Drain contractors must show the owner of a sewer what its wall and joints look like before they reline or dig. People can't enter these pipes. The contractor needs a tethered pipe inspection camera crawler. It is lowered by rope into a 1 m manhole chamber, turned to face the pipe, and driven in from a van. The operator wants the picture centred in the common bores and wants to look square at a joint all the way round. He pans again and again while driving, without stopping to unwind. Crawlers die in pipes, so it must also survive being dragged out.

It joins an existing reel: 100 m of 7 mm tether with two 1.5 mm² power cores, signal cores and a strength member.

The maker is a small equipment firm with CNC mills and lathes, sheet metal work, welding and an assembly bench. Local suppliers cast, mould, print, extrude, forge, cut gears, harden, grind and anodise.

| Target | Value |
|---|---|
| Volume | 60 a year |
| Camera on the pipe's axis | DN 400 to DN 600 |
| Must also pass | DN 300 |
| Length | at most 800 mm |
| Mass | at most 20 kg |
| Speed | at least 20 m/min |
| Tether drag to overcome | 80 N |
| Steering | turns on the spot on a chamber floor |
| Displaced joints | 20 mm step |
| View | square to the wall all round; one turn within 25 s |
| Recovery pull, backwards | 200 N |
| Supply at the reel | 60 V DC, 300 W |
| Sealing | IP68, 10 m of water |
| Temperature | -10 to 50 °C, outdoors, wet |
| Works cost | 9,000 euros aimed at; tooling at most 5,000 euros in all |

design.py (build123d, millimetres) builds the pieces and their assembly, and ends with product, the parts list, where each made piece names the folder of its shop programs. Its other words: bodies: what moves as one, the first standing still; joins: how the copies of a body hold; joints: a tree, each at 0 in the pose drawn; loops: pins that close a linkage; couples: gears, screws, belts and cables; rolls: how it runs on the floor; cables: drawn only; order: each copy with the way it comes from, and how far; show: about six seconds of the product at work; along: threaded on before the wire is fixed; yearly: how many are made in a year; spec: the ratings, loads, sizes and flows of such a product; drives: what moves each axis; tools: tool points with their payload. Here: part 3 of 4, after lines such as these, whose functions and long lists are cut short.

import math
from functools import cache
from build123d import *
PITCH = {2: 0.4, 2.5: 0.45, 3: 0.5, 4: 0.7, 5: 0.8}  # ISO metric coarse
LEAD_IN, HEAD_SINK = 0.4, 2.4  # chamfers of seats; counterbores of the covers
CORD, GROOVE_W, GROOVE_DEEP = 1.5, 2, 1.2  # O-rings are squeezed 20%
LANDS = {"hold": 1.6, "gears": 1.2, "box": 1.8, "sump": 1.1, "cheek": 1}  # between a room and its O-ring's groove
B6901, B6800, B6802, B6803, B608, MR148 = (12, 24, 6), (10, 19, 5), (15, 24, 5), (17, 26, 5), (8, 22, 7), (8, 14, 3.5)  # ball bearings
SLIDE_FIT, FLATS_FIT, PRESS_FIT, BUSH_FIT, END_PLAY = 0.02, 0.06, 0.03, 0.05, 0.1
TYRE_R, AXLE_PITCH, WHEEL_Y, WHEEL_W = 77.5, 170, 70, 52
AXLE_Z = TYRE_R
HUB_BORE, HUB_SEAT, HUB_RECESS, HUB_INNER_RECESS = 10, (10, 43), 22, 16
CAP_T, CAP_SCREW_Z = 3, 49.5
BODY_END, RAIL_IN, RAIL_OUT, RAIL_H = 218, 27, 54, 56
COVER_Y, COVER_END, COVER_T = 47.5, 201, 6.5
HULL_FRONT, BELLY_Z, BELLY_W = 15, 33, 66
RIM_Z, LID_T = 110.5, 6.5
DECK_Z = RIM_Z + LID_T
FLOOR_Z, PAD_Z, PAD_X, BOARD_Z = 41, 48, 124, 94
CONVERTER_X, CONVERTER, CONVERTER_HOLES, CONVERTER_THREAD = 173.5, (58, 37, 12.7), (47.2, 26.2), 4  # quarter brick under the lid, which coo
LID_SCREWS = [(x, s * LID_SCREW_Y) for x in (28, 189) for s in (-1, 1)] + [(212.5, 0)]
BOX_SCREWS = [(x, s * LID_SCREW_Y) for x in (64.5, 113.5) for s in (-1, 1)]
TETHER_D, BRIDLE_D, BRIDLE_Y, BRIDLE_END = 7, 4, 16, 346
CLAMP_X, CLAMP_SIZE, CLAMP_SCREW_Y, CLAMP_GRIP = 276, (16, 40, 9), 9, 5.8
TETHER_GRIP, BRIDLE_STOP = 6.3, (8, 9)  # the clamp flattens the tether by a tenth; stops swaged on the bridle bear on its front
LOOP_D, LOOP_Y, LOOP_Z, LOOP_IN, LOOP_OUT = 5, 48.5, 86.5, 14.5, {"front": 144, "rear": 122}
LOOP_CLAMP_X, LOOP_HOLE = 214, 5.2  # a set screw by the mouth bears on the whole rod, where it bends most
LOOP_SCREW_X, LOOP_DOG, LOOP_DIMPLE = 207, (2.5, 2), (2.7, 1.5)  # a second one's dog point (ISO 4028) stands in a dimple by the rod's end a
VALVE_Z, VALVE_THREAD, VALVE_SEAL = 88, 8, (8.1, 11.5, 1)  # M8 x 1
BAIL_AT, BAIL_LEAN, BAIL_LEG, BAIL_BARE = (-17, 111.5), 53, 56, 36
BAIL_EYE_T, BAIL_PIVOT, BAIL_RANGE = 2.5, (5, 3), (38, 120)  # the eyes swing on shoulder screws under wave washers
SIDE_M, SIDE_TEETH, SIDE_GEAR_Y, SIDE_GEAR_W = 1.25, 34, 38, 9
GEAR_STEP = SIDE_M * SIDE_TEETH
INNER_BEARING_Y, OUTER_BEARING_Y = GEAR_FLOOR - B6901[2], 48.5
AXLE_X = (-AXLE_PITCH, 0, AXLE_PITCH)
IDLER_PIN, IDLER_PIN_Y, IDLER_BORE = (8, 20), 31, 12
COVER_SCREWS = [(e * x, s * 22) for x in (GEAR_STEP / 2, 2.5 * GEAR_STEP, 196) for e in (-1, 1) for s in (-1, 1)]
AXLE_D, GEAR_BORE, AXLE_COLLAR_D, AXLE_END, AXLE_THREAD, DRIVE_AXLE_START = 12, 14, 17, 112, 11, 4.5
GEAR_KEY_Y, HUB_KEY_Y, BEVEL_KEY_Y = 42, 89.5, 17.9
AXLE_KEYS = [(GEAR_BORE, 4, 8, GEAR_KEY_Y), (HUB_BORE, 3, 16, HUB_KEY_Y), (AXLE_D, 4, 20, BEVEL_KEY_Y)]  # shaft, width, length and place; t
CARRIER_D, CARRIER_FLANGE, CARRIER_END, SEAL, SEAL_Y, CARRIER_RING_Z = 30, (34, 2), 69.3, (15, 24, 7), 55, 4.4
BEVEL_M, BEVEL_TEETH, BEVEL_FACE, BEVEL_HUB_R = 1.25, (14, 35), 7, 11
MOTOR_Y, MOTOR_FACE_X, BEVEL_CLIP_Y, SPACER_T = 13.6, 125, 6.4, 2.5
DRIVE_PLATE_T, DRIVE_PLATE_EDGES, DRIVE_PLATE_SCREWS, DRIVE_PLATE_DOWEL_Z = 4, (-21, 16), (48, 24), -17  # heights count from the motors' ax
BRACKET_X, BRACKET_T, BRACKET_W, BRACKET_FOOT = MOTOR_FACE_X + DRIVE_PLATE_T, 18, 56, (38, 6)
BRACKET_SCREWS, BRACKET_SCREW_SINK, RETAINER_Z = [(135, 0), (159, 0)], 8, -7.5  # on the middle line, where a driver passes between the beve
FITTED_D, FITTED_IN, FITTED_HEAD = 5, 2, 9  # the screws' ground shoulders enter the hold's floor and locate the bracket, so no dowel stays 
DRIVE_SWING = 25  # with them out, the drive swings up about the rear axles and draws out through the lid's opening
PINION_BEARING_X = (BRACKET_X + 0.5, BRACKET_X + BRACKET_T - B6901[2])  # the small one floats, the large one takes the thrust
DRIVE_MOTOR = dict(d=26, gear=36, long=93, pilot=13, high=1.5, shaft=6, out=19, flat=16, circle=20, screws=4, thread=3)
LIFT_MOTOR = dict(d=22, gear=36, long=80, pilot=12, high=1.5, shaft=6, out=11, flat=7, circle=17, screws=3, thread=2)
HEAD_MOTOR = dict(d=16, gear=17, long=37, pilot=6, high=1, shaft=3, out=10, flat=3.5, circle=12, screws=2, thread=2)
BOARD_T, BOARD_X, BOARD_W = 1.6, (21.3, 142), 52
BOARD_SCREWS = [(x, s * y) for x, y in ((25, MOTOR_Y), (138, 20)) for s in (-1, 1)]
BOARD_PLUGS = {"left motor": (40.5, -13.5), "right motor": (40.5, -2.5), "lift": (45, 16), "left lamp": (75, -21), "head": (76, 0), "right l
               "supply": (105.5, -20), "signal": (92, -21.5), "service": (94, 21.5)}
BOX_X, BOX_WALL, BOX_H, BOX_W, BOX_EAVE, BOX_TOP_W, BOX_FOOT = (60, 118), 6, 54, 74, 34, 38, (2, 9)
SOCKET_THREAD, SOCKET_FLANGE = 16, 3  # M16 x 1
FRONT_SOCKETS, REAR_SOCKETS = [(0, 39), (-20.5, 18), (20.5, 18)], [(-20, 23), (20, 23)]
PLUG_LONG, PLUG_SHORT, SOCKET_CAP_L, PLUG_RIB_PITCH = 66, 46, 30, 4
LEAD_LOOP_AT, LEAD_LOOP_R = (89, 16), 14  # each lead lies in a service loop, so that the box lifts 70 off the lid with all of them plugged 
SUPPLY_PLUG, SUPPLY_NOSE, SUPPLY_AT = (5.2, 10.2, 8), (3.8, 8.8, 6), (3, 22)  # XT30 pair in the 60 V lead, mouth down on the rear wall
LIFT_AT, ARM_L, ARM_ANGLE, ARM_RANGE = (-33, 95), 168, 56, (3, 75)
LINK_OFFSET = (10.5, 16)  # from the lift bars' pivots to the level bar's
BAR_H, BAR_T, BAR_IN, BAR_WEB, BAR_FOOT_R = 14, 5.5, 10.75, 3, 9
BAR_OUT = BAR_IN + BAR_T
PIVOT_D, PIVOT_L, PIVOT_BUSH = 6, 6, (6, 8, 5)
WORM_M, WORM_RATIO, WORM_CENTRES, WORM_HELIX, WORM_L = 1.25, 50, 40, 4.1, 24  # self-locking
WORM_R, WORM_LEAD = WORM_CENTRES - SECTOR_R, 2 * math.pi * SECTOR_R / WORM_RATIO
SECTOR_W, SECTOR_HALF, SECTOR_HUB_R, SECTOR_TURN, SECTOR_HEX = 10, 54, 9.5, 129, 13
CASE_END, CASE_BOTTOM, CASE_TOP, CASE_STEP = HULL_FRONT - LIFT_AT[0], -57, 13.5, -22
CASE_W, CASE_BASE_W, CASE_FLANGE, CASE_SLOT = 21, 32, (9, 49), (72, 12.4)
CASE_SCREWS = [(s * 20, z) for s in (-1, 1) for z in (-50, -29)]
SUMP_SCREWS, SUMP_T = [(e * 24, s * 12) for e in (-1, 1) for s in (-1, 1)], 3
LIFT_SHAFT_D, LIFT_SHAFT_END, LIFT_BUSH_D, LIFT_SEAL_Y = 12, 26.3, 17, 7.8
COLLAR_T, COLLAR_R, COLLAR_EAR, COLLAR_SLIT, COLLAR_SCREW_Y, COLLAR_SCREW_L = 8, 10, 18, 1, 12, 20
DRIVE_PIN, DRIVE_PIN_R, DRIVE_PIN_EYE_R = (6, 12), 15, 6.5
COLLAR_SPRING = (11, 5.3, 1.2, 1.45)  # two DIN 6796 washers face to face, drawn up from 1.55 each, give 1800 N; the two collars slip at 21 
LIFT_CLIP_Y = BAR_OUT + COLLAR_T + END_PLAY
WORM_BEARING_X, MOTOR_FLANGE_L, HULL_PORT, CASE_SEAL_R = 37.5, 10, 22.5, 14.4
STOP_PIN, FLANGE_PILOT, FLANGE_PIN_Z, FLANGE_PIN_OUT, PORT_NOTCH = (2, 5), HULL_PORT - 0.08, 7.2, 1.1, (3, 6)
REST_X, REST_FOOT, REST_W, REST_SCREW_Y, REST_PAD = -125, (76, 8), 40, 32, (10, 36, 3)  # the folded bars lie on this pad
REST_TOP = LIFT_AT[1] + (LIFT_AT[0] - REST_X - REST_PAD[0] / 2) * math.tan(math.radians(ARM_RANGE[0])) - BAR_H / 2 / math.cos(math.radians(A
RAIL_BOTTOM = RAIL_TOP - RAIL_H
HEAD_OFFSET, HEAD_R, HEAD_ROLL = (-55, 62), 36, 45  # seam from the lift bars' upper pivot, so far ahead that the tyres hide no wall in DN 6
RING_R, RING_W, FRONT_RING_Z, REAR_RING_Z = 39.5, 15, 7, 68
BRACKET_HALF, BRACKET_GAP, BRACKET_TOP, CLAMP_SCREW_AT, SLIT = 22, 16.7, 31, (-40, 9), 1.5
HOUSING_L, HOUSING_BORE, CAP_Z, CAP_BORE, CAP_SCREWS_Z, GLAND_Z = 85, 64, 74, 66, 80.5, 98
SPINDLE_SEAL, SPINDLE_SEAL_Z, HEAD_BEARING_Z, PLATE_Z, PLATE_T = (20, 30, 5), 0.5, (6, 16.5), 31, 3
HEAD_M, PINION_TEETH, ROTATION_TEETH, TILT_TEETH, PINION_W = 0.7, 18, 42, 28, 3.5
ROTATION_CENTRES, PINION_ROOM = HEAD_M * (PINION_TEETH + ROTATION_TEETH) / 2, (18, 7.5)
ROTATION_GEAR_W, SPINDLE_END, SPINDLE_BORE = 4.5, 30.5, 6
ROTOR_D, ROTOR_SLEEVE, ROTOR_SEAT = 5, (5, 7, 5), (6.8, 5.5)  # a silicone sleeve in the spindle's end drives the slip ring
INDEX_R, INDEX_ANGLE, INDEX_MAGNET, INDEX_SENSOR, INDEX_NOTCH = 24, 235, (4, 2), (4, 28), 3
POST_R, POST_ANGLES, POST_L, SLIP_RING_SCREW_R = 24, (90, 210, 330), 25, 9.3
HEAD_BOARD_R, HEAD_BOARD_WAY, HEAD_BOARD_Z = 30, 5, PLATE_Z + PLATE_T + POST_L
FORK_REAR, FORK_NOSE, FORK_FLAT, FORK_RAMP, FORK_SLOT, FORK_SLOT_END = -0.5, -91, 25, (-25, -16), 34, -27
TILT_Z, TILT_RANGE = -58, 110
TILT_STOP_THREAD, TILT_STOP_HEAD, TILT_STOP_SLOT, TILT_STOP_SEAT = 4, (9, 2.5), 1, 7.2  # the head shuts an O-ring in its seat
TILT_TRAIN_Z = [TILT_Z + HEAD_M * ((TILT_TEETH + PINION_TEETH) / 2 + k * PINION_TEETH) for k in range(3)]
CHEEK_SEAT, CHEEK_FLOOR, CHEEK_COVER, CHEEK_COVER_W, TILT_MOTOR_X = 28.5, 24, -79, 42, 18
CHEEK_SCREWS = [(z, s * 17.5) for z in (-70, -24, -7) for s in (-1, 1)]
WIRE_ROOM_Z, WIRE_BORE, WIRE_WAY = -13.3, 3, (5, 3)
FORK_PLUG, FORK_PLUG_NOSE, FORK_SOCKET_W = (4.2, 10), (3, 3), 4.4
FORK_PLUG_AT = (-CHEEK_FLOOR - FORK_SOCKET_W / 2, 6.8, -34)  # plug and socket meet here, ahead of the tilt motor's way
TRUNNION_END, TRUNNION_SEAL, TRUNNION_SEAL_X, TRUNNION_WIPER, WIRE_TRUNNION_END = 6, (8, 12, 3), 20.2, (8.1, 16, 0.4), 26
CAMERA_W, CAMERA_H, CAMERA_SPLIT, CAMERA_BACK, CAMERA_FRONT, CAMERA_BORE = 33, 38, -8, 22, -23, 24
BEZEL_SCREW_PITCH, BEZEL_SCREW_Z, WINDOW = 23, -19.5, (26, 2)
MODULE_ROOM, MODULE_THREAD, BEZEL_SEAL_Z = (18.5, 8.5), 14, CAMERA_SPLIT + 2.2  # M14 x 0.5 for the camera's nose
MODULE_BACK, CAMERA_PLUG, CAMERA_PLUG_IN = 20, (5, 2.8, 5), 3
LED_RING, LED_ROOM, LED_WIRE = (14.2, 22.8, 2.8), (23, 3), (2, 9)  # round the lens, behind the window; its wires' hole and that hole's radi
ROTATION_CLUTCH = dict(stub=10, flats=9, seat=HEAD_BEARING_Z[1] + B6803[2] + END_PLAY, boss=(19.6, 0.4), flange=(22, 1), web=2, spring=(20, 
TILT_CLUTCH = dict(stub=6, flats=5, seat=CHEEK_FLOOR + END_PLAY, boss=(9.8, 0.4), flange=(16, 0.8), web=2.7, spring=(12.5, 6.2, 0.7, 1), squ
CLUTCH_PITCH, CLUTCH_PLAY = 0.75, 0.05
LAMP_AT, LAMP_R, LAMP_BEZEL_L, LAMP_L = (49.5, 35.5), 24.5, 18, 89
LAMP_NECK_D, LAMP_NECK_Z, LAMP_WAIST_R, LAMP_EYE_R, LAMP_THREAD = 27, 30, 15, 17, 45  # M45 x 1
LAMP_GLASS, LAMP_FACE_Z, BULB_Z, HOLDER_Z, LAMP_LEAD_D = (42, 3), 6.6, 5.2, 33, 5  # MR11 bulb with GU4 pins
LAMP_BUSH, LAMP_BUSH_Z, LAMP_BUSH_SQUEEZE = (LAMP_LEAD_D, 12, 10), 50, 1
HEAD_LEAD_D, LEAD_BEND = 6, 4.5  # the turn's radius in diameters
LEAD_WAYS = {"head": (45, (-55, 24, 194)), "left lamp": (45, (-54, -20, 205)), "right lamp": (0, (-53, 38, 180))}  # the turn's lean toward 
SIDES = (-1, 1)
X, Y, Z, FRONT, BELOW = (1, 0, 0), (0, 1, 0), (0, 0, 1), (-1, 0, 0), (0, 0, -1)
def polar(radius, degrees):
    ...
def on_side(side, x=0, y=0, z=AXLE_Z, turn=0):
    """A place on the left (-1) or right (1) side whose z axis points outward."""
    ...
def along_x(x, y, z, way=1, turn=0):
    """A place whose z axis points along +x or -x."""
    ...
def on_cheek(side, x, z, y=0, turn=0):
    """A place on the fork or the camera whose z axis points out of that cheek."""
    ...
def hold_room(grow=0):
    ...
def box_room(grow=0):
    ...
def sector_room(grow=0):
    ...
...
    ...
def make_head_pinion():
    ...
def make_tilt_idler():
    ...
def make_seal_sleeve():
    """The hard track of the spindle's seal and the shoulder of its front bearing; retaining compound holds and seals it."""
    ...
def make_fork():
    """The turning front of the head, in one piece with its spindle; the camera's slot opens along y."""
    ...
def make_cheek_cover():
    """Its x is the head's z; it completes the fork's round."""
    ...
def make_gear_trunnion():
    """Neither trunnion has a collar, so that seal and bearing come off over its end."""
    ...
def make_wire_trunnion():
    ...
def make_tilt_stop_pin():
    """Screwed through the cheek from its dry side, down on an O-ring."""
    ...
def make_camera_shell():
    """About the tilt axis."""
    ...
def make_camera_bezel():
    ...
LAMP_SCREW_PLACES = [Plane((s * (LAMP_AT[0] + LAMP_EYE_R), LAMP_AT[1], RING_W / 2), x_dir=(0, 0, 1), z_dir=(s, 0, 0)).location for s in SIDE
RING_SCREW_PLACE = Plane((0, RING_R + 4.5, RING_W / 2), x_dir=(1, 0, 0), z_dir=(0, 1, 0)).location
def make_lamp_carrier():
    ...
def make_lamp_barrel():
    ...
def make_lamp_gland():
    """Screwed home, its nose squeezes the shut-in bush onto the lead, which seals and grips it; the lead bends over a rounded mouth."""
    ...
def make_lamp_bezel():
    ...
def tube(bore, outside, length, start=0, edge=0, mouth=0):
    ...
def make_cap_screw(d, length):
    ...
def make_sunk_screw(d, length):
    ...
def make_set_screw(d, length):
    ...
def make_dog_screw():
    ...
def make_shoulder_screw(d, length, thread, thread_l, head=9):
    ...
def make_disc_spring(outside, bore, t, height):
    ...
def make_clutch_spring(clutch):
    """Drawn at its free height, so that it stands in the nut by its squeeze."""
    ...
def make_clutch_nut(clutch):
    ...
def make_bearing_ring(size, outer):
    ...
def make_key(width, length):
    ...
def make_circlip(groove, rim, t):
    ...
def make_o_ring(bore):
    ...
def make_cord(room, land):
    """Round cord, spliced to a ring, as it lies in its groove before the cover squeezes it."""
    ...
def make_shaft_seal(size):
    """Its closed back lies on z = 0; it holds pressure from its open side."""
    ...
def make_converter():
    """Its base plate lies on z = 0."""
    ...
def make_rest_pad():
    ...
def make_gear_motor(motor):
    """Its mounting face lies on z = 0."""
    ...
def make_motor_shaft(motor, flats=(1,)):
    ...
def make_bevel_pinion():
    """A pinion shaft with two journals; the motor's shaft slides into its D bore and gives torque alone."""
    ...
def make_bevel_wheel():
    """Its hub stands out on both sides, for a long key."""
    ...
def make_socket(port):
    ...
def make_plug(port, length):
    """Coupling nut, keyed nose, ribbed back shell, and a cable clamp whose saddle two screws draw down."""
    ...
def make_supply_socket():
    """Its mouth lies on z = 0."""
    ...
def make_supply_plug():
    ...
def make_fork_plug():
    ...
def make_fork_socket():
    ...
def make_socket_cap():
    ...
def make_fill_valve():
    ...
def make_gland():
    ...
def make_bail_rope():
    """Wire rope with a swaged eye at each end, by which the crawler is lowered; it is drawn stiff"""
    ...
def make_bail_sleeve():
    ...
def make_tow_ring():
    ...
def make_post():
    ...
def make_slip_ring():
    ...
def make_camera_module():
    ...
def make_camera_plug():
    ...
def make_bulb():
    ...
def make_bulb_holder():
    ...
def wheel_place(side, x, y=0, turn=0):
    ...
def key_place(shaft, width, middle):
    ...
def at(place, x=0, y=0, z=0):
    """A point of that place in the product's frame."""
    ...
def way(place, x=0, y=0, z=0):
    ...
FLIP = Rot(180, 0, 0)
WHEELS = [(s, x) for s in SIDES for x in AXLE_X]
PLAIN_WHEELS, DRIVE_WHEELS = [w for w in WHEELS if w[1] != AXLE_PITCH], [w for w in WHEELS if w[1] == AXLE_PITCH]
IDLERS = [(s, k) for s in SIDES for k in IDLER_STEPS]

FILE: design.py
MOTORS = [along_x(MOTOR_FACE_X, s * MOTOR_Y, AXLE_Z) for s in SIDES]
PINION_TURNS = [0, 180 / BEVEL_TEETH[0]]
DRIVE_PLATE, BRACKET = along_x(MOTOR_FACE_X, 0, AXLE_Z), along_x(BRACKET_X, 0, AXLE_Z)
SOCKETS = [along_x(BOX_X[0], y, DECK_Z + z, -1) for y, z in FRONT_SOCKETS] + [along_x(BOX_X[1], y, DECK_Z + z) for y, z in REAR_SOCKETS]
SUPPLY = Pos(BOX_X[1] - BOX_WALL - SUPPLY_PLUG[0] / 2, SUPPLY_AT[0], DECK_Z + SUPPLY_AT[1]) * FLIP
TETHER_Z, BRIDLE_Z = DECK_Z + TETHER_GRIP / 2, DECK_Z + BRIDLE_STOP[0] / 2
BAIL = Pos(BAIL_AT[0], 0, BAIL_AT[1]) * Rot(0, -BAIL_LEAN, 0)

LIFT = Pos(LIFT_AT[0], 0, LIFT_AT[1])
LINK = Pos(LINK_OFFSET[0], 0, LINK_OFFSET[1])
ARM = on_side(-1, LIFT_AT[0], 0, LIFT_AT[1], 180 - ARM_ANGLE)
SECTOR = ARM * Rot(0, 0, SECTOR_TURN)
ARM_TOP = Pos(*at(ARM, ARM_L))
COLLARS = [ARM * Pos(0, 0, -s * (BAR_OUT + COLLAR_T / 2)) for s in SIDES]
COLLAR_STACK = 2 * COLLAR_SPRING[3]
WORM_TURN = 90 - WORM_RATIO * (180 - ARM_ANGLE + SECTOR_TURN - 270)  # a thread's gap under the sector's middle tooth
WORM = along_x(LIFT_AT[0], 0, LIFT_AT[1] - WORM_CENTRES)
LIFT_FLANGE = WORM * Pos(0, 0, WORM_BEARING_X + B6901[2])
LIFT_DRIVE = LIFT_FLANGE * Pos(0, 0, MOTOR_FLANGE_L) * FLIP

HEAD = ARM_TOP * along_x(HEAD_OFFSET[0], 0, HEAD_OFFSET[1])
ROTATION_DRIVE = HEAD * Pos(0, -ROTATION_CENTRES, PLATE_Z + PLATE_T) * FLIP
ROTATION_SHAFT = ROTATION_DRIVE * Rot(0, 0, -meshed(HEAD_ROLL, PINION_TEETH, ROTATION_TEETH, 270))
FORK = HEAD * Rot(0, 0, HEAD_ROLL)
TILT_DRIVE = FORK * on_cheek(1, TILT_MOTOR_X, TILT_TRAIN_Z[2])
TILT_SHAFT = FORK * on_cheek(1, TILT_MOTOR_X, TILT_TRAIN_Z[2], turn=180 / PINION_TEETH)
PINION_SEAT = Pos(0, 0, HEAD_MOTOR["out"] - HEAD_MOTOR["flat"])
CAMERA = FORK * Pos(0, 0, TILT_Z)
MODULE = CAMERA * Pos(0, 0, CAMERA_SPLIT - 4) * FLIP
VALVES = [along_x(BODY_END, 0, VALVE_Z), HEAD * HEAD_VALVE_PLACE]
GEAR_TRUNNION, WIRE_TRUNNION = CAMERA * on_cheek(1, 0, 0), CAMERA * on_cheek(-1, 0, 0)
ROTATION_STACK, TILT_STACK = clutch_stack(ROTATION_CLUTCH), clutch_stack(TILT_CLUTCH)
CARRIER = HEAD * Pos(0, 0, REAR_RING_Z)
LAMPS = [CARRIER * Pos(s * LAMP_AT[0], LAMP_AT[1], -LAMP_NECK_Z) for s in SIDES]

if __name__ == "__main__":
    body, gear_cover, seal_carrier, deck_lid, junction_box = make_body(), make_gear_cover(), make_seal_carrier(), make_deck_lid(), make_junction_box()
    plain_axle, drive_axle, axle_gear, idler, hub, tyre, wheel_cap = make_axle(), make_drive_axle(), make_axle_gear(), make_idler(), make_hub(), make_tyre(), make_wheel_cap()
    bevel_pinion, bevel_wheel, drive_motor, drive_shaft = make_bevel_pinion(), make_bevel_wheel(), make_gear_motor(DRIVE_MOTOR), make_motor_shaft(DRIVE_MOTOR)
    bevel_spacer, circlip_12, bulb, bulb_holder = make_bevel_spacer(), make_circlip(11.5, 2.2, 1), make_bulb(), make_bulb_holder()
    lift_bar, lift_bush, cheek_cover, head_pinion, tilt_idler = make_lift_bar(), make_lift_bush(), make_cheek_cover(), make_head_pinion(), make_tilt_idler()
    head_motor, head_shaft, lamp_barrel, lamp_bezel, lamp_gland = make_gear_motor(HEAD_MOTOR), make_motor_shaft(HEAD_MOTOR), make_lamp_barrel(), make_lamp_bezel(), make_lamp_gland()
    inner, outer = ({size: make_bearing_ring(size, ring) for size in (B6901, B6800, B6802, B6803, B608, MR148)} for ring in (False, True))
    cap = {size: make_cap_screw(*size) for size in ((2, 5), (2, 10), (2, 16), (2.5, 16), (3, 6), (3, 10), (4, 12), (4, 16), (4, 30), (5, 16), (5, COLLAR_SCREW_L))}
    sunk = {size: make_sunk_screw(*size) for size in ((2, 6), (2, 10), (2.5, 8), (3, 8))}
    grub = {size: make_set_screw(*size) for size in ((3, 4), (4, 8))}
    (key, hub_key, bevel_key), gear_cord, cheek_cord = (make_key(*keyway[1:3]) for keyway in AXLE_KEYS), make_cord(gear_room, LANDS["gears"]), make_cord(cheek_room, LANDS["cheek"])
    lamp_socket, lamp_plug, post, dog_screw, fill_valve = make_socket("Lamp"), make_plug("Lamp", PLUG_SHORT), make_post(), make_dog_screw(), make_fill_valve()
    lift_collar, lift_spring = make_lift_collar(), make_disc_spring(*COLLAR_SPRING)
    pivot_screw, bail_screw = make_shoulder_screw(PIVOT_D, PIVOT_L, 5, 5.5), make_shoulder_screw(*BAIL_PIVOT, 4, 7)
    axle_seal, trunnion_seal, rotation_washer, tilt_washer = make_shaft_seal(SEAL), make_shaft_seal(TRUNNION_SEAL), make_rotation_clutch_washer(), make_tilt_clutch_washer()
    dowel = tube(0, 3, 8, edge=0.3)
    assembly = Compound(children=[
        Location() * body,  # Body-1
        *[on_side(s, y=COVER_Y) * gear_cover for s in SIDES],  # Gear cover
        *[on_side(s, y=COVER_Y) * gear_cord for s in SIDES],  # Gear cover seal
        *[on_side(s, y=RAIL_OUT - HEAD_SINK) * Pos(x, y) * cap[4, 12] for s in SIDES for x, y in COVER_SCREWS],  # Cover screw
        *[wheel_place(*w, COVER_Y) * seal_carrier for w in WHEELS],  # Seal carrier
        *[wheel_place(*w, COVER_Y + CARRIER_RING_Z) * make_o_ring(27) for w in WHEELS],  # Carrier seal
        *[wheel_place(*w, SEAL_Y + SEAL[2]) * facing * axle_seal for w in WHEELS for facing in (FLIP, Location())],  # Axle seal
        *[wheel_place(*w, INNER_BEARING_Y) * outer[B6901] for w in WHEELS],  # Axle bearing outer
        *[wheel_place(*w, INNER_BEARING_Y) * inner[B6901] for w in WHEELS],  # Axle bearing inner
        *[wheel_place(*w, OUTER_BEARING_Y) * outer[B6802] for w in WHEELS],  # Carrier bearing outer
        *[wheel_place(*w, OUTER_BEARING_Y) * inner[B6802] for w in WHEELS],  # Carrier bearing inner
        *[wheel_place(*w) * plain_axle for w in PLAIN_WHEELS],  # Axle
        *[wheel_place(*w) * drive_axle for w in DRIVE_WHEELS],  # Drive axle
        *[wheel_place(*w) * key_place(GEAR_BORE, 4, GEAR_KEY_Y) * key for w in WHEELS],  # Gear key
        *[wheel_place(*w, SIDE_GEAR_Y) * axle_gear for w in WHEELS],  # Axle gear
        *[on_side(s, k * GEAR_STEP, IDLER_PIN_Y) * tube(0, *IDLER_PIN, edge=0.8) for s, k in IDLERS],  # Idler pin
        *[on_side(s, k * GEAR_STEP, SIDE_GEAR_Y, turn=k * 180 / SIDE_TEETH) * idler for s, k in IDLERS],  # Idler
        *[on_side(s, k * GEAR_STEP, SIDE_GEAR_Y - 1) * tube(IDLER_PIN[0] + 0.04, IDLER_BORE, 10, edge=0.4) for s, k in IDLERS],  # Idler bush
        *[wheel_place(*w) * key_place(HUB_BORE, 3, HUB_KEY_Y) * hub_key for w in WHEELS],  # Hub key
        *[wheel_place(*w, WHEEL_Y) * hub for w in WHEELS],  # Hub
        *[wheel_place(*w, WHEEL_Y) * tyre for w in WHEELS],  # Tyre
        *[wheel_place(*w, WHEEL_Y) * wheel_cap for w in WHEELS],  # Wheel cap
        *[wheel_place(*w, WHEEL_Y + CAP_SCREW_Z) * cap[5, 16] for w in WHEELS],  # Wheel screw
        *[wheel_place(*w, MOTOR_Y) * bevel_wheel for w in DRIVE_WHEELS],  # Bevel wheel
        *[wheel_place(*w, INNER_BEARING_Y - SPACER_T) * bevel_spacer for w in DRIVE_WHEELS],  # Bevel spacer
        *[wheel_place(*w) * key_place(AXLE_D, 4, BEVEL_KEY_Y) * bevel_key for w in DRIVE_WHEELS],  # Bevel key
        *[wheel_place(*w, BEVEL_CLIP_Y + 0.05) * circlip_12 for w in DRIVE_WHEELS],  # Bevel circlip
        BRACKET * make_motor_bracket(),  # Motor bracket-1
        Pos(*BRACKET_SCREWS[0], PAD_Z - FITTED_IN) * make_shoulder_screw(FITTED_D, BOARD_Z - BRACKET_SCREW_SINK - PAD_Z + FITTED_IN, 4, 7, FITTED_HEAD),  # Bracket screw-1
        Pos(*BRACKET_SCREWS[1], PAD_Z - FITTED_IN) * make_shoulder_screw(FITTED_D, BRACKET_FOOT[1] + FITTED_IN, 4, 7, FITTED_HEAD),  # Bracket foot screw-1
        *[along_x(PINION_BEARING_X[1], s * MOTOR_Y, AXLE_Z) * outer[B6901] for s in SIDES],  # Pinion bearing outer
        *[along_x(PINION_BEARING_X[1], s * MOTOR_Y, AXLE_Z) * inner[B6901] for s in SIDES],  # Pinion bearing inner
        *[along_x(PINION_BEARING_X[0], s * MOTOR_Y, AXLE_Z) * outer[B6800] for s in SIDES],  # Pinion tail bearing outer
        *[along_x(PINION_BEARING_X[0], s * MOTOR_Y, AXLE_Z) * inner[B6800] for s in SIDES],  # Pinion tail bearing inner
        BRACKET * Pos(0, RETAINER_Z, BRACKET_T) * tube(3.2, 9, 0.8),  # Retaining washer-1
        BRACKET * Pos(0, RETAINER_Z, BRACKET_T + 0.8) * cap[3, 6],  # Retaining screw-1
        DRIVE_PLATE * make_drive_plate(),  # Drive plate-1
        *[BRACKET * Pos(s * MOTOR_Y, DRIVE_PLATE_DOWEL_Z, -3) * dowel for s in SIDES],  # Drive plate dowel
        *[DRIVE_PLATE * FLIP * place * cap[3, 10] for place in GridLocations(*DRIVE_PLATE_SCREWS, 2, 2)],  # Drive plate screw
        *[m * drive_motor for m in MOTORS],  # Drive motor
        *[m * Rot(0, 0, 180 - turn) * drive_shaft for m, turn in zip(MOTORS, PINION_TURNS)],  # Drive motor shaft
        *[m * Pos(0, 0, AXLE_PITCH - MOTOR_FACE_X) * FLIP * Rot(0, 0, 180 + turn) * bevel_pinion for m, turn in zip(MOTORS, PINION_TURNS)],  # Bevel pinion
        *[m * Pos(x, y, DRIVE_PLATE_T) * sunk[3, 8] for m in MOTORS for x, y in motor_holes(DRIVE_MOTOR)],  # Drive motor screw
        Pos(0, 0, BOARD_Z) * make_drive_board(),  # Drive board-1
        *[Pos(x, y, BOARD_Z + BOARD_T) * cap[3, 6] for x, y in BOARD_SCREWS],  # Board screw
        Pos(0, 0, RIM_Z) * make_cord(hold_room, LANDS["hold"]),  # Lid seal-1
        Pos(0, 0, RIM_Z) * deck_lid,  # Deck lid-1
        Pos(CONVERTER_X, 0, RIM_Z) * make_converter(),  # Converter-1
        *[Pos(CONVERTER_X, 0, RIM_Z - CONVERTER[2]) * FLIP * place * cap[2.5, 16] for place in GridLocations(*CONVERTER_HOLES, 2, 2)],  # Converter screw

        *[Pos(x, y, DECK_Z - HEAD_SINK) * cap[4, 12] for x, y in LID_SCREWS],  # Lid screw
        Pos(0, 0, DECK_Z) * FLIP * make_cord(box_room, LANDS["box"]),  # Box seal-1
        Pos(0, 0, DECK_Z) * junction_box,  # Junction box-1
        *[Pos(x, y, DECK_Z + BOX_FOOT[0]) * cap[4, 16] for x, y in BOX_SCREWS],  # Box screw
        SOCKETS[0] * make_socket("Head"),  # Head socket-1
        *[place * lamp_socket for place in SOCKETS[1:3]],  # Lamp socket
        SOCKETS[3] * make_socket("Tether"),  # Tether socket-1
        SOCKETS[4] * make_socket("Service"),  # Service socket-1
        SUPPLY * make_supply_socket(),  # Supply socket-1
        SUPPLY * make_supply_plug(),  # Supply plug-1
        SOCKETS[0] * Pos(0, 0, SOCKET_FLANGE) * make_plug("Head", PLUG_LONG),  # Head plug-1
        *[place * Pos(0, 0, SOCKET_FLANGE) * lamp_plug for place in SOCKETS[1:3]],  # Lamp plug
        SOCKETS[3] * Pos(0, 0, SOCKET_FLANGE) * make_plug("Tether", PLUG_LONG),  # Tether plug-1
        SOCKETS[4] * Pos(0, 0, SOCKET_FLANGE) * make_socket_cap(),  # Service cap-1
        *[along_x(CLAMP_X - CLAMP_SIZE[0] / 2, s * BRIDLE_Y, BRIDLE_Z, -1) * tube(BRIDLE_D, *BRIDLE_STOP, edge=0.5) for s in SIDES],  # Bridle stop
        Pos(CLAMP_X, 0, DECK_Z) * make_tether_clamp(),  # Tether clamp-1
        *[Pos(CLAMP_X, s * CLAMP_SCREW_Y, DECK_Z + CLAMP_GRIP) * cap[4, 12] for s in SIDES],  # Tether clamp screw
        *[place * tube(*VALVE_SEAL) for place in VALVES],  # Valve seal
        *[place * Pos(0, 0, VALVE_SEAL[2]) * fill_valve for place in VALVES],  # Fill valve
        Pos(-BODY_END, 0, LOOP_Z) * Rot(0, 0, 180) * make_front_loop(),  # Front loop-1
        Pos(BODY_END, 0, LOOP_Z) * make_rear_loop(),  # Rear loop-1
        Pos(BODY_END + LOOP_OUT["rear"] - LOOP_Y, 0, LOOP_Z) * Rot(0, 0, 20) * Pos(LOOP_Y, 0, 0) * Rot(0, -60, 0) * Pos(-3, 0, 0) * Rot(90, 0, 0) * make_tow_ring(),  # Tow ring-1
        *[Pos(e * LOOP_SCREW_X, s * LOOP_Y, LOOP_Z + LOOP_D / 2 - LOOP_DIMPLE[1] + LOOP_DOG[1] + 8) * dog_screw for e in SIDES for s in SIDES],  # Loop set screw
        *[Pos(e * LOOP_CLAMP_X, s * LOOP_Y, LOOP_Z + LOOP_D / 2 + 8) * grub[4, 8] for e in SIDES for s in SIDES],  # Loop clamp screw
        BAIL * make_bail_rope(),  # Bail rope-1
        BAIL * make_bail_sleeve(),  # Bail sleeve-1
        *[on_side(s, BAIL_AT[0], COVER_Y + BAIL_EYE_T, BAIL_AT[1]) * tube(5.3, 10, 0.5) for s in SIDES],  # Bail washer
        *[on_side(s, BAIL_AT[0], COVER_Y, BAIL_AT[1]) * bail_screw for s in SIDES],  # Bail screw
        Pos(REST_X, 0, RAIL_BOTTOM) * make_arm_rest(),  # Arm rest-1
        Pos(REST_X, 0, REST_TOP) * make_rest_pad(),  # Rest pad-1
        *[Pos(REST_X, s * REST_SCREW_Y, RAIL_BOTTOM - REST_FOOT[1]) * FLIP * cap[4, 16] for s in SIDES],  # Rest screw
        LIFT * make_lift_case(),  # Lift case-1
        LIFT * Pos(0, 0, CASE_BOTTOM) * FLIP * make_cord(sector_room, LANDS["sump"]),  # Sump seal-1
        LIFT * Pos(0, 0, CASE_BOTTOM - SUMP_T) * FLIP * make_sump_plate(),  # Sump plate-1
        *[LIFT * Pos(x, y, CASE_BOTTOM - SUMP_T) * FLIP * sunk[3, 8] for x, y in SUMP_SCREWS],  # Sump screw
        WORM * Pos(0, 0, CASE_END - GROOVE_DEEP + CORD / 2) * make_o_ring(27),  # Lift case seal-1
        *[along_x(HULL_FRONT - CASE_FLANGE[0], y, LIFT_AT[1] + z, -1) * cap[4, 16] for y, z in CASE_SCREWS],  # Lift case screw
        WORM * Rot(0, 0, WORM_TURN) * make_worm(),  # Worm-1
        WORM * Pos(0, 0, -WORM_BEARING_X - B608[2]) * outer[B608],  # Worm front bearing outer-1
        WORM * Pos(0, 0, -WORM_BEARING_X - B608[2]) * inner[B608],  # Worm front bearing inner-1
        WORM * Pos(0, 0, WORM_BEARING_X) * outer[B6901],  # Worm rear bearing outer-1
        WORM * Pos(0, 0, WORM_BEARING_X) * inner[B6901],  # Worm rear bearing inner-1
        LIFT_FLANGE * make_lift_motor_flange(),  # Lift motor flange-1
        LIFT_FLANGE * FLANGE_PIN_PLACE * Pos(0, 0, FLANGE_PIN_OUT - STOP_PIN[1]) * tube(0, *STOP_PIN, edge=0.2),  # Flange pin-1
        LIFT_DRIVE * make_gear_motor(LIFT_MOTOR),  # Lift motor-1
        LIFT_DRIVE * Rot(0, 0, -WORM_TURN) * make_motor_shaft(LIFT_MOTOR, SIDES),  # Lift motor shaft-1
        *[LIFT_DRIVE * Pos(x, y, MOTOR_FLANGE_L - 3.5) * cap[2, 10] for x, y in motor_holes(LIFT_MOTOR)],  # Lift motor screw
        SECTOR * make_worm_sector(),  # Worm sector-1
        ARM * make_lift_shaft(),  # Lift shaft-1
        *[ARM * Pos(0, 0, s * LIFT_SEAL_Y) * make_o_ring(9.5) for s in SIDES],  # Lift shaft seal
        *[LIFT * on_side(s, z=0) * lift_bush for s in SIDES],  # Lift bush
        *[ARM * Pos(0, 0, -s * (BAR_IN + BAR_T / 2)) * lift_bar for s in SIDES],  # Lift bar
        *[place * lift_collar for place in COLLARS],  # Lift collar
        *[ARM * Pos(-DRIVE_PIN_R, 0, -s * (BAR_IN + 0.5 + DRIVE_PIN[1] / 2) - DRIVE_PIN[1] / 2) * tube(0, *DRIVE_PIN, edge=0.6) for s in SIDES],  # Collar pin
        *[place * COLLAR_SCREW_PLACE * Pos(0, 0, COLLAR_STACK / 2) * facing * lift_spring for place in COLLARS for facing in (FLIP, Location())],  # Collar spring
        *[place * COLLAR_SCREW_PLACE * Pos(0, 0, COLLAR_STACK) * cap[5, COLLAR_SCREW_L] for place in COLLARS],  # Collar screw
        *[LIFT * on_side(s, y=LIFT_CLIP_Y + 0.05, z=0) * circlip_12 for s in SIDES],  # Lift circlip
        LINK * ARM * make_level_bar(),  # Level bar-1
        *[LIFT * LINK * on_side(s, y=BAR_OUT - PIVOT_BUSH[2], z=0) * tube(*PIVOT_BUSH) for s in SIDES],  # Level bar bush
        *[LIFT * LINK * on_side(s, y=CASE_W / 2, z=0) * pivot_screw for s in SIDES],  # Foot pivot screw
        ARM_TOP * make_head_bracket(),  # Head bracket-1
        *[ARM_TOP * on_side(s, x, BRACKET_HALF - PIVOT_BUSH[2], z) * tube(*PIVOT_BUSH) for x, z in ((0, 0), LINK_OFFSET) for s in SIDES],  # Bracket bush
        *[ARM_TOP * on_side(s, x, BAR_OUT, z) * pivot_screw for x, z in ((0, 0), LINK_OFFSET) for s in SIDES],  # Head pivot screw
        ARM_TOP * on_side(-1, CLAMP_SCREW_AT[0], BRACKET_HALF - 3, CLAMP_SCREW_AT[1]) * cap[4, 30],  # Head clamp screw-1
        HEAD * make_rear_housing(),  # Rear housing-1
        *[HEAD * Pos(0, 0, z) * outer[B6803] for z in HEAD_BEARING_Z],  # Spindle bearing outer
        *[HEAD * Pos(0, 0, z) * inner[B6803] for z in HEAD_BEARING_Z],  # Spindle bearing inner
        HEAD * Pos(0, 0, PLATE_Z) * make_motor_plate(),  # Motor plate-1
        ROTATION_DRIVE * head_motor,  # Rotation motor-1
        ROTATION_SHAFT * head_shaft,  # Rotation motor shaft-1
        *[ROTATION_DRIVE * Pos(x, y, PLATE_T) * sunk[2, 6] for x, y in motor_holes(HEAD_MOTOR)],  # Rotation motor screw
        *[place * PINION_SEAT * head_pinion for place in (ROTATION_SHAFT, TILT_SHAFT)],  # Head pinion
        HEAD * Pos(0, 0, PLATE_Z + PLATE_T) * make_slip_ring(),  # Slip ring-1
        HEAD * Pos(0, 0, SPINDLE_END - ROTOR_SLEEVE[2]) * tube(0, ROTOR_D, 14),  # Slip ring rotor-1
        HEAD * Pos(0, 0, SPINDLE_END - ROTOR_SLEEVE[2]) * tube(*ROTOR_SLEEVE),  # Rotor sleeve-1
        HEAD * INDEX_PLACE * Pos(0, 0, PLATE_Z - INDEX_SENSOR[1] - 0.1) * tube(0, *INDEX_SENSOR),  # Index sensor-1
        *[HEAD * Pos(s * SLIP_RING_SCREW_R, 0, PLATE_Z + PLATE_T + 2) * cap[2, 5] for s in SIDES],  # Slip ring screw
        *[HEAD * Pos(*polar(POST_R, a), PLATE_Z + PLATE_T) * post for a in POST_ANGLES],  # Board post
        HEAD * Pos(0, 0, HEAD_BOARD_Z) * make_head_board(),  # Head board-1
        *[HEAD * Pos(*polar(POST_R, a), HEAD_BOARD_Z + BOARD_T) * cap[3, 6] for a in POST_ANGLES],  # Head board screw
        HEAD * make_end_cap(),  # End cap-1
        HEAD * Pos(0, 0, CAP_Z + 2.3) * make_o_ring(63.5),  # End cap seal-1
        *[HEAD * place * sunk[2.5, 8] for place in CAP_SCREW_PLACES],  # End cap screw
        HEAD * Pos(0, 0, GLAND_Z) * make_gland(),  # Head gland-1
        FORK * make_fork(),  # Fork-1
        FORK * INDEX_PLACE * Pos(0, 0, FORK_REAR - INDEX_MAGNET[1] - 0.2) * tube(0, *INDEX_MAGNET, edge=0.15),  # Index magnet-1
        FORK * make_seal_sleeve(),  # Seal sleeve-1
        HEAD * Pos(0, 0, SPINDLE_SEAL_Z + SPINDLE_SEAL[2]) * FLIP * make_shaft_seal(SPINDLE_SEAL),  # Spindle seal-1
        FORK * Pos(0, 0, ROTATION_STACK["gear"]) * make_rotation_gear(),  # Rotation gear-1
        *[FORK * Pos(0, 0, z) * rotation_washer for z in ROTATION_STACK["washers"]],  # Rotation clutch washer
        FORK * Pos(0, 0, ROTATION_STACK["spring"]) * make_clutch_spring(ROTATION_CLUTCH),  # Rotation clutch spring-1
        FORK * Pos(0, 0, ROTATION_STACK["nut"]) * make_clutch_nut(ROTATION_CLUTCH),  # Rotation clutch nut-1
        FORK * Pos(*FORK_PLUG_AT) * make_fork_plug(),  # Fork plug-1
        FORK * Pos(*FORK_PLUG_AT) * make_fork_socket(),  # Fork socket-1
        TILT_DRIVE * head_motor,  # Tilt motor-1
        TILT_SHAFT * head_shaft,  # Tilt motor shaft-1
        *[TILT_DRIVE * Pos(x, y, CHEEK_FLOOR - TILT_MOTOR_X) * sunk[2, 10] for x, y in motor_holes(HEAD_MOTOR)],  # Tilt motor screw
        *[FORK * on_cheek(1, CHEEK_FLOOR - 4, z) * dowel for z in TILT_TRAIN_Z[:2]],  # Tilt idler pin
        *[FORK * on_cheek(1, CHEEK_FLOOR + 0.5, z, turn=(1 - k) * 180 / PINION_TEETH) * tilt_idler for k, z in enumerate(TILT_TRAIN_Z[:2])],  # Tilt idler
        *[CAMERA * on_cheek(s, CHEEK_FLOOR - MR148[2], 0) * outer[MR148] for s in SIDES],  # Trunnion bearing outer
        *[CAMERA * on_cheek(s, CHEEK_FLOOR - MR148[2], 0) * inner[MR148] for s in SIDES],  # Trunnion bearing inner
        *[FORK * on_cheek(s, CHEEK_SEAT, 0) * cheek_cord for s in SIDES],  # Cheek seal
        *[FORK * on_cheek(s, CHEEK_SEAT, 0) * cheek_cover for s in SIDES],  # Cheek cover
        *[FORK * on_cheek(s, CHEEK_SEAT + 1, z, y) * cap[2, 5] for s in SIDES for z, y in CHEEK_SCREWS],  # Cheek screw
        CAMERA * make_camera_shell(),  # Camera shell-1
        GEAR_TRUNNION * make_gear_trunnion(),  # Gear trunnion-1
        GEAR_TRUNNION * Pos(0, 0, TILT_STACK["gear"]) * make_tilt_gear(),  # Tilt gear-1
        *[GEAR_TRUNNION * Pos(0, 0, z) * tilt_washer for z in TILT_STACK["washers"]],  # Tilt clutch washer
        GEAR_TRUNNION * Pos(0, 0, TILT_STACK["spring"]) * make_clutch_spring(TILT_CLUTCH),  # Tilt clutch spring-1
        GEAR_TRUNNION * Pos(0, 0, TILT_STACK["nut"]) * make_clutch_nut(TILT_CLUTCH),  # Tilt clutch nut-1
        FORK * TILT_STOP_PLACE * make_tilt_stop_pin(),  # Tilt stop pin-1
        FORK * TILT_STOP_PLACE * Pos(0, 0, CORD / 2 - GROOVE_DEEP) * make_o_ring(TILT_STOP_THREAD),  # Tilt stop seal-1
        WIRE_TRUNNION * make_wire_trunnion(),  # Wire trunnion-1
        WIRE_TRUNNION * Pos(0, 0, CHEEK_FLOOR + END_PLAY + 0.05) * make_circlip(7.6, 1.1, 0.8),  # Trunnion circlip-1
        WIRE_TRUNNION * Pos(0, 0, CAMERA_BORE / 2 - 0.5) * tube(2, WIRE_BORE + 0.2, 14),  # Wire sleeve-1
        *[CAMERA * on_cheek(s, TRUNNION_SEAL_X, 0) * FLIP * trunnion_seal for s in SIDES],  # Trunnion seal
        *[CAMERA * on_cheek(s, CAMERA_W / 2, 0) * tube(*TRUNNION_WIPER) for s in SIDES],  # Trunnion wiper
        CAMERA * make_camera_bezel(),  # Camera bezel-1
        CAMERA * Pos(0, 0, BEZEL_SEAL_Z) * make_o_ring(21.5),  # Bezel seal-1
        *[CAMERA * Pos(x * BEZEL_SCREW_PITCH / 2, y * BEZEL_SCREW_PITCH / 2, BEZEL_SCREW_Z) * FLIP * cap[2, 16] for x in SIDES for y in SIDES],  # Bezel screw
        CAMERA * Pos(0, 0, CAMERA_FRONT + 0.5) * tube(0, *WINDOW),  # Camera window-1
        CAMERA * Pos(0, 0, CAMERA_FRONT + WINDOW[1] + 0.5 + LED_ROOM[1] - LED_RING[2]) * tube(*LED_RING),  # LED ring-1
        MODULE * make_camera_module(),  # Camera module-1
        MODULE * Pos(0, 0, CAMERA_PLUG_IN - MODULE_BACK) * make_camera_plug(),  # Camera plug-1
        CARRIER * make_lamp_carrier(),  # Lamp carrier-1
        CARRIER * RING_SCREW_PLACE * Pos(0, 0, 0.05) * grub[4, 8],  # Carrier set screw-1
        *[CARRIER * place * Pos(0, 0, 0.47) * grub[3, 4] for place in LAMP_SCREW_PLACES],  # Lamp set screw
        *[lamp * lamp_barrel for lamp in LAMPS],  # Lamp barrel
        *[lamp * lamp_bezel for lamp in LAMPS],  # Lamp bezel
        *[lamp * tube(0, *LAMP_GLASS, start=2) for lamp in LAMPS],  # Lamp glass
        *[lamp * tube(36, LAMP_GLASS[0], 2, start=5) for lamp in LAMPS],  # Lamp gasket
        *[lamp * Pos(0, 0, BULB_Z) * bulb for lamp in LAMPS],  # Halogen bulb
        *[lamp * Pos(0, 0, HOLDER_Z) * bulb_holder for lamp in LAMPS],  # Bulb holder
        *[lamp * tube(*LAMP_BUSH, start=LAMP_BUSH_Z) for lamp in LAMPS],  # Lamp lead seal
        *[lamp * lamp_gland for lamp in LAMPS],  # Lamp gland
    ])


# ================================================================ Product
def copies(name, *numbers):
    return [f"{name}-{n}" for n in numbers]


def first(name, count):
    return copies(name, *range(1, count + 1))


def made(name, material, finish, **more):
    return {name: {"folder": name.lower().replace(" ", "_"), "material": material, "finish": finish, **more}}


def bought(name, finish="stainless steel", material="stainless steel 304", **more):
    return {"bought": name, "finish": finish, "material": material, **more}


def rubber(name, grams=0.5):
    return bought(name, "black rubber", "rubber NBR", grams=grams)


def bearing(name, size, *grams):
    return {f"{name} {ring}": bought(size, "steel", "bearing steel 100Cr6", grams=g) for ring, g in zip(("outer", "inner"), grams)}


def thread(male, d, pitch, start, end, x=0, y=0):
    return {"male": male, "d": d, "pitch": pitch, "from": [x, y, start], "to": [x, y, end]}


def clutch_thread(clutch, end):
    return thread(True, clutch["stub"], CLUTCH_PITCH, end, round(clutch_stack(clutch)["spring"], 2))


def clutch_parts(axis, clutch, series, *grams):
    (outside, bore, t, _), (across, high) = clutch["spring"], clutch["nut"]
    return {f"{axis} clutch spring": bought(f"disc spring DIN 2093 {series}, {outside} x {bore} x {t}", "blackened steel", "spring steel", grams=grams[0], flexible=True),
            f"{axis} clutch nut": bought(f"thin panel nut M{clutch['stub']}x{CLUTCH_PITCH}, hexagon {across}, {high} thick, brass", "brass", BRASS, grams=grams[1],
                                         threads=[thread(False, clutch["stub"], CLUTCH_PITCH, 0, high)])}


def gear_motor(name, label, motor, grams):
    holes = [thread(False, motor["thread"], PITCH[motor["thread"]], 0, -5, x, y) for x, y in motor_holes(motor)]
    return {name: bought(label, "black steel", "steel", grams=grams, threads=holes), f"{name} shaft": bought(label, "steel", "steel C45", grams=motor["shaft"] ** 2 / 8)}


def hinge(name, on, place, axis, **more):
    return {"name": name, "type": "hinge", "on": on, "moves": name, "at": place, "axis": axis, **more}


def couple(follows, drive, ratio, *between):
    return {"follows": follows, "drive": drive, "ratio": ratio, "between": list(between)}


def put(names, direction, travel, **more):
    return {"put": [names] if isinstance(names, str) else names, "from": list(direction), "travel": travel, **more}


def group(name, *steps):
    return {"group": name, "steps": [{"put": [steps[0]]}, *steps[1:]]}


def lead(d, finish, *points):
    """points: (body, place, point, direction), both in that place's frame."""
    return {"d": d, "finish": finish, "through": [[on, at(place, *point), way(place, *direction)] for on, place, point, direction in points]}


ALUMINIUM, STAINLESS, BRASS, BRONZE, GEAR_STEEL = "aluminium 6061-T6", "stainless steel 303", "brass C360", "phosphor bronze", "case-hardening steel 16MnCr5"
SPRING_WIRE, HARD_STAINLESS = "stainless spring steel 301", "stainless steel 420"
NAVY, BLUE, RED, BRIGHT, OLIVE = "#1b2a80 anodised", "#1650b8 anodised", "#c81e2d anodised", "aluminium", "#5c5a38 paint"
WORLD = Location()
HAND = {-1: "left", 1: "right"}
WHEEL_NAMES = [f"{HAND[s]} {row} wheel" for s in SIDES for row in ("front", "middle", "rear")]
AXLES = ["Axle-1", "Axle-2", "Drive axle-1", "Axle-3", "Axle-4", "Drive axle-2"]
CHEEK_WAY = {s: way(FORK, s) for s in SIDES}


def wheel_body(n):
    drive = [f"{name}-{n // 3}" for name in ("Bevel wheel", "Bevel spacer", "Bevel key", "Bevel circlip")] if n % 3 == 0 else []
    return [AXLES[n - 1], *[f"{name}-{n}" for name in ("Axle gear", "Gear key", "Hub key", "Hub", "Tyre", "Wheel cap", "Wheel screw", "Axle bearing inner", "Carrier bearing inner")], *drive]


def side_train(i):
    """Nine gears in a row, from the driven rear axle forward."""
    wheels = [(WHEEL_NAMES[3 * i + k], f"Axle gear-{3 * i + k + 1}") for k in range(3)]
    idlers = [(f"idler {n}", f"Idler-{n}") for n in range(6 * i + 1, 6 * i + 7)]
    row = [wheels[0], *idlers[:3], wheels[1], *idlers[3:], wheels[2]]
    return [couple(a, b, -1, gear, mate) for (a, gear), (b, mate) in zip(row, row[1:])]


def side_steps(i, side):
    out, inward, wheels, idlers = (0, side, 0), (0, -side, 0), range(3 * i + 1, 3 * i + 4), range(6 * i + 1, 6 * i + 7)
    steps = [put(copies("Idler pin", *idlers), out, 25)]
    for n, x in zip(wheels, AXLE_X):
        keyed = (-side, 0, 0)
        bevel = [put(f"Bevel spacer-{i + 1}", inward, 30), put(f"Bevel key-{i + 1}", keyed, 8)] if x == AXLE_PITCH else []
        steps += [group(f"axle {n}", AXLES[n - 1], put(f"Gear key-{n}", keyed, 8), put(f"Axle gear-{n}", inward, 45), put(rings("Axle bearing", n), inward, 35), put(rings("Carrier bearing", n), out, 70), *bevel),
                  put(f"@axle {n}", out, 55)]
    steps.append(put(f"Bevel circlip-{i + 1}", inward, 6))
    for n in idlers:
        steps += [group(f"idler {n}", f"Idler-{n}", put(f"Idler bush-{n}", out, 14)), put(f"@idler {n}", out, 22)]
    seals = [put([f"Axle seal-{2 * n - k}" for n in wheels], out, 18) for k in (1, 0)]
    carriers = [step for n in wheels for step in (group(f"carrier {n}", f"Seal carrier-{n}", put(f"Carrier seal-{n}", out, 22)), put(f"@carrier {n}", inward, 25))]
    return [*steps, put(f"Gear cover seal-{i + 1}", out, 70),
            group(f"cover {i + 1}", f"Gear cover-{i + 1}", *carriers, *seals), put(f"@cover {i + 1}", out, 70),
            put(copies("Cover screw", *range(12 * i + 1, 12 * i + 13)), out, 15)]


def wheel_steps(n, side):
    """The tyre is moulded round its hub, not pushed onto it"""
    out = (0, side, 0)
    return [put(f"Hub key-{n}", (-side, 0, 0), 8), group(f"wheel {n}", f"Hub-{n}", put(f"Tyre-{n}", out, 60)), put(f"@wheel {n}", out, 50),
            put(f"Wheel cap-{n}", out, 15), put(f"Wheel screw-{n}", out, 25)]


def both_sides(name, travel, start=1):
    return [put(f"{name}-{start + i}", (0, s, 0), travel) for i, s in enumerate(SIDES)]


def both_cheeks(travel, *names):
    return [put([f"{name}-{i + 1}" for name in names], CHEEK_WAY[s], travel) for i, s in enumerate(SIDES)]


def rings(name, n=1):
    return [f"{name} outer-{n}", f"{name} inner-{n}"]


def clutch_steps(axis, direction, travel):
    """The nut is drawn up until the gear slips at its torque."""
    return [put(f"{axis} {name}", direction, travel) for name in ("clutch washer-1", "gear-1", "clutch washer-2", "clutch spring-1", "clutch nut-1")]


def collar_steps(n, side):
    """The screw is drawn up until its collar slips at half the lift clutch's torque."""
    along = way(ARM, 1)
    return [group(f"collar {n}", f"Lift collar-{n}", put(f"Collar pin-{n}", (0, -side, 0), 10)), put(f"@collar {n}", (0, side, 0), 14),
            *[put(f"Collar spring-{k}", along, 5) for k in (2 * n - 1, 2 * n)], put(f"Collar screw-{n}", along, 25)]


def fork_moves(*moves):
    return [at(Rot(*FORK.orientation), *move) for move in moves]


def cheek_steps(n, side):
    out = CHEEK_WAY[side]
    return [put(f"Cheek seal-{n}", out, 8), put(f"Cheek cover-{n}", out, 12), put(copies("Cheek screw", *range(6 * n - 5, 6 * n + 1)), out, 10)]


# The drive goes in by its service way. Later it comes out the same way with axles, covers and wheels in place: the bevel wheels turn with it as it swings.
DRIVE_STEPS = [
    group("drive motors", "Drive plate-1", *[step for n in (1, 2) for step in (
        put([f"Drive motor-{n}", f"Drive motor shaft-{n}"], FRONT, 25), put(copies("Drive motor screw", *range(4 * n - 3, 4 * n + 1)), X, 20))]),
    group("wheel drive", "Motor bracket-1", put(first("Drive plate dowel", 2), FRONT, 10), *[step for n in (1, 2) for step in (
        group(f"pinion {n}", f"Bevel pinion-{n}", put(rings("Pinion bearing", n), FRONT, 20), put(rings("Pinion tail bearing", n), FRONT, 8)), put(f"@pinion {n}", X, 25))],
          put("Retaining washer-1", X, 10), put("Retaining screw-1", X, 10), put("@drive motors", FRONT, 22), put(first("Drive plate screw", 4), FRONT, 100)),
    {"put": ["@wheel drive"], "turn": {"at": [AXLE_PITCH, 0, AXLE_Z], "axis": Y, "angle": DRIVE_SWING}, "path": [at(Rot(0, DRIVE_SWING, 0), -BRACKET_FOOT[0]), [0, 0, 70]]},
    put(["Bracket screw-1", "Bracket foot screw-1"], Z, 75),
]
LIFT_STEPS = [
    group("lift", "Lift case-1", put(rings("Worm front bearing"), X, 100), put("Worm sector-1", BELOW, 75),
          group("lift shaft", "Lift shaft-1", *both_sides("Lift shaft seal", 14)), put("@lift shaft", Y, 35), *both_sides("Lift bush", 15),
          put("Worm-1", X, 100, lead=WORM_LEAD, at=at(WORM)), put(rings("Worm rear bearing"), X, 15),
          group("lift drive", "Lift motor flange-1", put("Flange pin-1", (0, -1, 0), 8), put(["Lift motor-1", "Lift motor shaft-1"], X, 15), put(first("Lift motor screw", 3), FRONT, 15)), put("@lift drive", X, 15),
          put("Sump seal-1", BELOW, 5), put("Sump plate-1", BELOW, 10), put(first("Sump screw", 4), BELOW, 12), put("Lift case seal-1", X, 100),
          *both_sides("Lift bar", 20), *[step for n, s in enumerate(SIDES, 1) for step in collar_steps(n, s)], *both_sides("Lift circlip", 5),
          group("level bar", "Level bar-1", *both_sides("Level bar bush", 8)), put("@level bar", way(ARM, 0, -1), 40), *both_sides("Foot pivot screw", 15)),
    put("@lift", FRONT, 280), put(first("Lift case screw", 4), FRONT, 20),
    group("rest", "Arm rest-1", put("Rest pad-1", Z, 5)), put("@rest", BELOW, 50), put(first("Rest screw", 2), BELOW, 20),
]
# The slip ring's plug is threaded while the tilt motor's room is empty. That motor's pinion is only slid on, so the plug comes back out the same way, uncut.
PLUG_WAY = fork_moves((0, -FORK_PLUG_AT[1], WIRE_ROOM_Z - (FORK_PLUG[1] - FORK_PLUG_NOSE[1]) / 2 - FORK_PLUG_AT[2]), (-FORK_PLUG_AT[0], 0, 0), (0, 0, HOUSING_L + 25))
HEAD_STEPS = [
    group("camera", "Camera bezel-1", put("LED ring-1", FRONT, 8), put("Camera window-1", FRONT, 8), put("Camera module-1", X, 25), put("Bezel seal-1", X, 20), put("Camera plug-1", X, 6)),

    group("head", "Fork-1", put("Index magnet-1", X, 5), put("Seal sleeve-1", X, 35), put("Rotor sleeve-1", X, 8), put(first("Tilt idler pin", 2), CHEEK_WAY[1], 12),
          put("Camera shell-1", FRONT, 65), put(first("Trunnion wiper", 2), FRONT, 45),
          group("wire trunnion", "Wire trunnion-1", put("Wire sleeve-1", CHEEK_WAY[-1], 16)), put("@wire trunnion", CHEEK_WAY[-1], 25), put("Gear trunnion-1", CHEEK_WAY[1], 25),
          *both_cheeks(18, "Trunnion seal"), *both_cheeks(15, "Trunnion bearing outer", "Trunnion bearing inner"),
          put("Trunnion circlip-1", CHEEK_WAY[-1], 8), put("Tilt stop seal-1", CHEEK_WAY[-1], 8), put("Tilt stop pin-1", CHEEK_WAY[-1], 16),
          group("housing", "Rear housing-1", put(rings("Spindle bearing", 1), FRONT, 15), put("Spindle seal-1", FRONT, 8), put(rings("Spindle bearing", 2), X, 75), put("Index sensor-1", X, 85)),
          put("@housing", X, 35), *clutch_steps("Rotation", X, 70),
          group("rotation drive", "Motor plate-1", put(["Rotation motor-1", "Rotation motor shaft-1"], X, 15), put(first("Rotation motor screw", 2), FRONT, 10), put("Head pinion-1", FRONT, 8),
                put(["Slip ring-1", "Slip ring rotor-1"], X, 15), put(first("Slip ring screw", 2), X, 10)),
          {"put": ["Fork plug-1"], "path": PLUG_WAY}, put("@rotation drive", X, 70),
          put(["Tilt motor-1", "Tilt motor shaft-1"], CHEEK_WAY[-1], 65), put(first("Tilt motor screw", 2), CHEEK_WAY[1], 16),
          {"put": ["Fork socket-1"], "path": fork_moves((0, 0, -FORK_PLUG_NOSE[1] - 0.2), (-10, 0, 0))},
          put("@camera", FRONT, 50), put(first("Bezel screw", 4), FRONT, 22),  # the camera lead's three crimped contacts go through the wire sleeve first, and then click into their plug
          *clutch_steps("Tilt", CHEEK_WAY[1], 12), put("Tilt idler-1", CHEEK_WAY[1], 10), put("Tilt idler-2", CHEEK_WAY[1], 10), put("Head pinion-2", CHEEK_WAY[1], 10),
          *cheek_steps(2, 1), *cheek_steps(1, -1),
          put(first("Board post", 3), X, 65), put("Head board-1", X, 35), put(first("Head board screw", 3), X, 35),
          group("end cap", "End cap-1", put("End cap seal-1", FRONT, 8), put("Head gland-1", X, 12), put("Valve seal-2", X, 15), put("Fill valve-2", X, 25)), put("@end cap", X, 20),
          *[put(f"End cap screw-{n}", way(HEAD * place, z=1), 12) for n, place in enumerate(CAP_SCREW_PLACES, 1)]),
    group("bracket", "Head bracket-1", *both_sides("Bracket bush", 8), *both_sides("Bracket bush", 8, 3)), put("@bracket", way(ARM, 1), 40),
    *both_sides("Head pivot screw", 15), *both_sides("Head pivot screw", 15, 3), put("@head", FRONT, 130), put("Head clamp screw-1", (0, -1, 0), 35),
    group("lamps", "Lamp carrier-1", put(first("Lamp barrel", 2), FRONT, 65), *both_sides("Lamp set screw", 8), put(first("Bulb holder", 2), FRONT, 45),
          put(first("Lamp lead seal", 2), X, 25), put(first("Lamp gland", 2), X, 15), put(first("Halogen bulb", 2), FRONT, 45),
          put(first("Lamp gasket", 2), FRONT, 8), put(first("Lamp glass", 2), FRONT, 8), put(first("Lamp bezel", 2), FRONT, 22)),
    put("@lamps", X, 90), put("Carrier set screw-1", Z, 12),
]


def service_loop(hand, first_y, last_y):
    """Three quarters of an upright turn in the box: it starts at the bottom, toward the rear if hand is 1, and ends going down."""
    (x, z), points = LEAD_LOOP_AT, []
    for k in range(4):
        (u, w), (du, dw) = polar(LEAD_LOOP_R, 90 * k - 90), polar(1, 90 * k)
        points.append(("frame", WORLD, (x + hand * u, first_y + k * (last_y - first_y) / 3, DECK_Z + z + w), (hand * du, 0, dw)))
    return points


def box_lead(d, socket, plug, *lane):
    """From a socket's solder cups round its service loop, and down through the lid to its header on the drive board."""
    return lead(d, "grey plastic", ("frame", SOCKETS[socket], (0, 0, -BOX_WALL), BELOW), *service_loop(1 if socket < len(FRONT_SOCKETS) else -1, *lane),
                *[("frame", WORLD, (*BOARD_PLUGS[plug], BOARD_Z + BOARD_T + rise), BELOW) for rise in (8, 0)])


def board_rise(d, hole_at, plug, *start):
    """Up through a notch in the drive board and over into a header."""
    (x, y), (u, v), top = hole_at, BOARD_PLUGS[plug], BOARD_Z + BOARD_T
    return lead(d, "red plastic", *start, ("frame", WORLD, (x, y, top + 3), Z), ("frame", WORLD, ((x + u) / 2, (y + v) / 2, top + 10), (u - x, v - y, 0)), ("frame", WORLD, (u, v, top + 3), BELOW), ("frame", WORLD, (u, v, top), BELOW))


def hanging_lead(d, name, place, end, socket, plug):
    """Hangs free behind the arm, with slack for the whole stroke; its middle is not tied but moves with the level bar"""
    (lean, belly), bend = LEAD_WAYS[name], LEAD_BEND * d
    return lead(d, "black rubber", ("head mount", place, (0, 0, end), Z), ("head mount", place * Rot(0, 0, lean), (0, -bend, end + bend), (0, -1, 0)), ("level bar", WORLD, belly, BELOW),
                ("frame", SOCKETS[socket], (0, 0, SOCKET_FLANGE + plug), BELOW))


MOTOR_TAIL_X, LIFT_TAIL = MOTOR_FACE_X - DRIVE_MOTOR["long"] - 2, -LIFT_MOTOR["long"] - 3
HEAD_BOARD_TOP, TILT_TAIL_X = HEAD_BOARD_Z + BOARD_T, TILT_MOTOR_X - HEAD_MOTOR["long"] - 3
FORK_SOCKET_END = (*FORK_PLUG_AT[:2], FORK_PLUG_AT[2] - FORK_PLUG[1])
CONVERTER_FRONT, CONVERTER_LEAD_Z = CONVERTER_X - CONVERTER[0] / 2, RIM_Z - CONVERTER[2] / 2
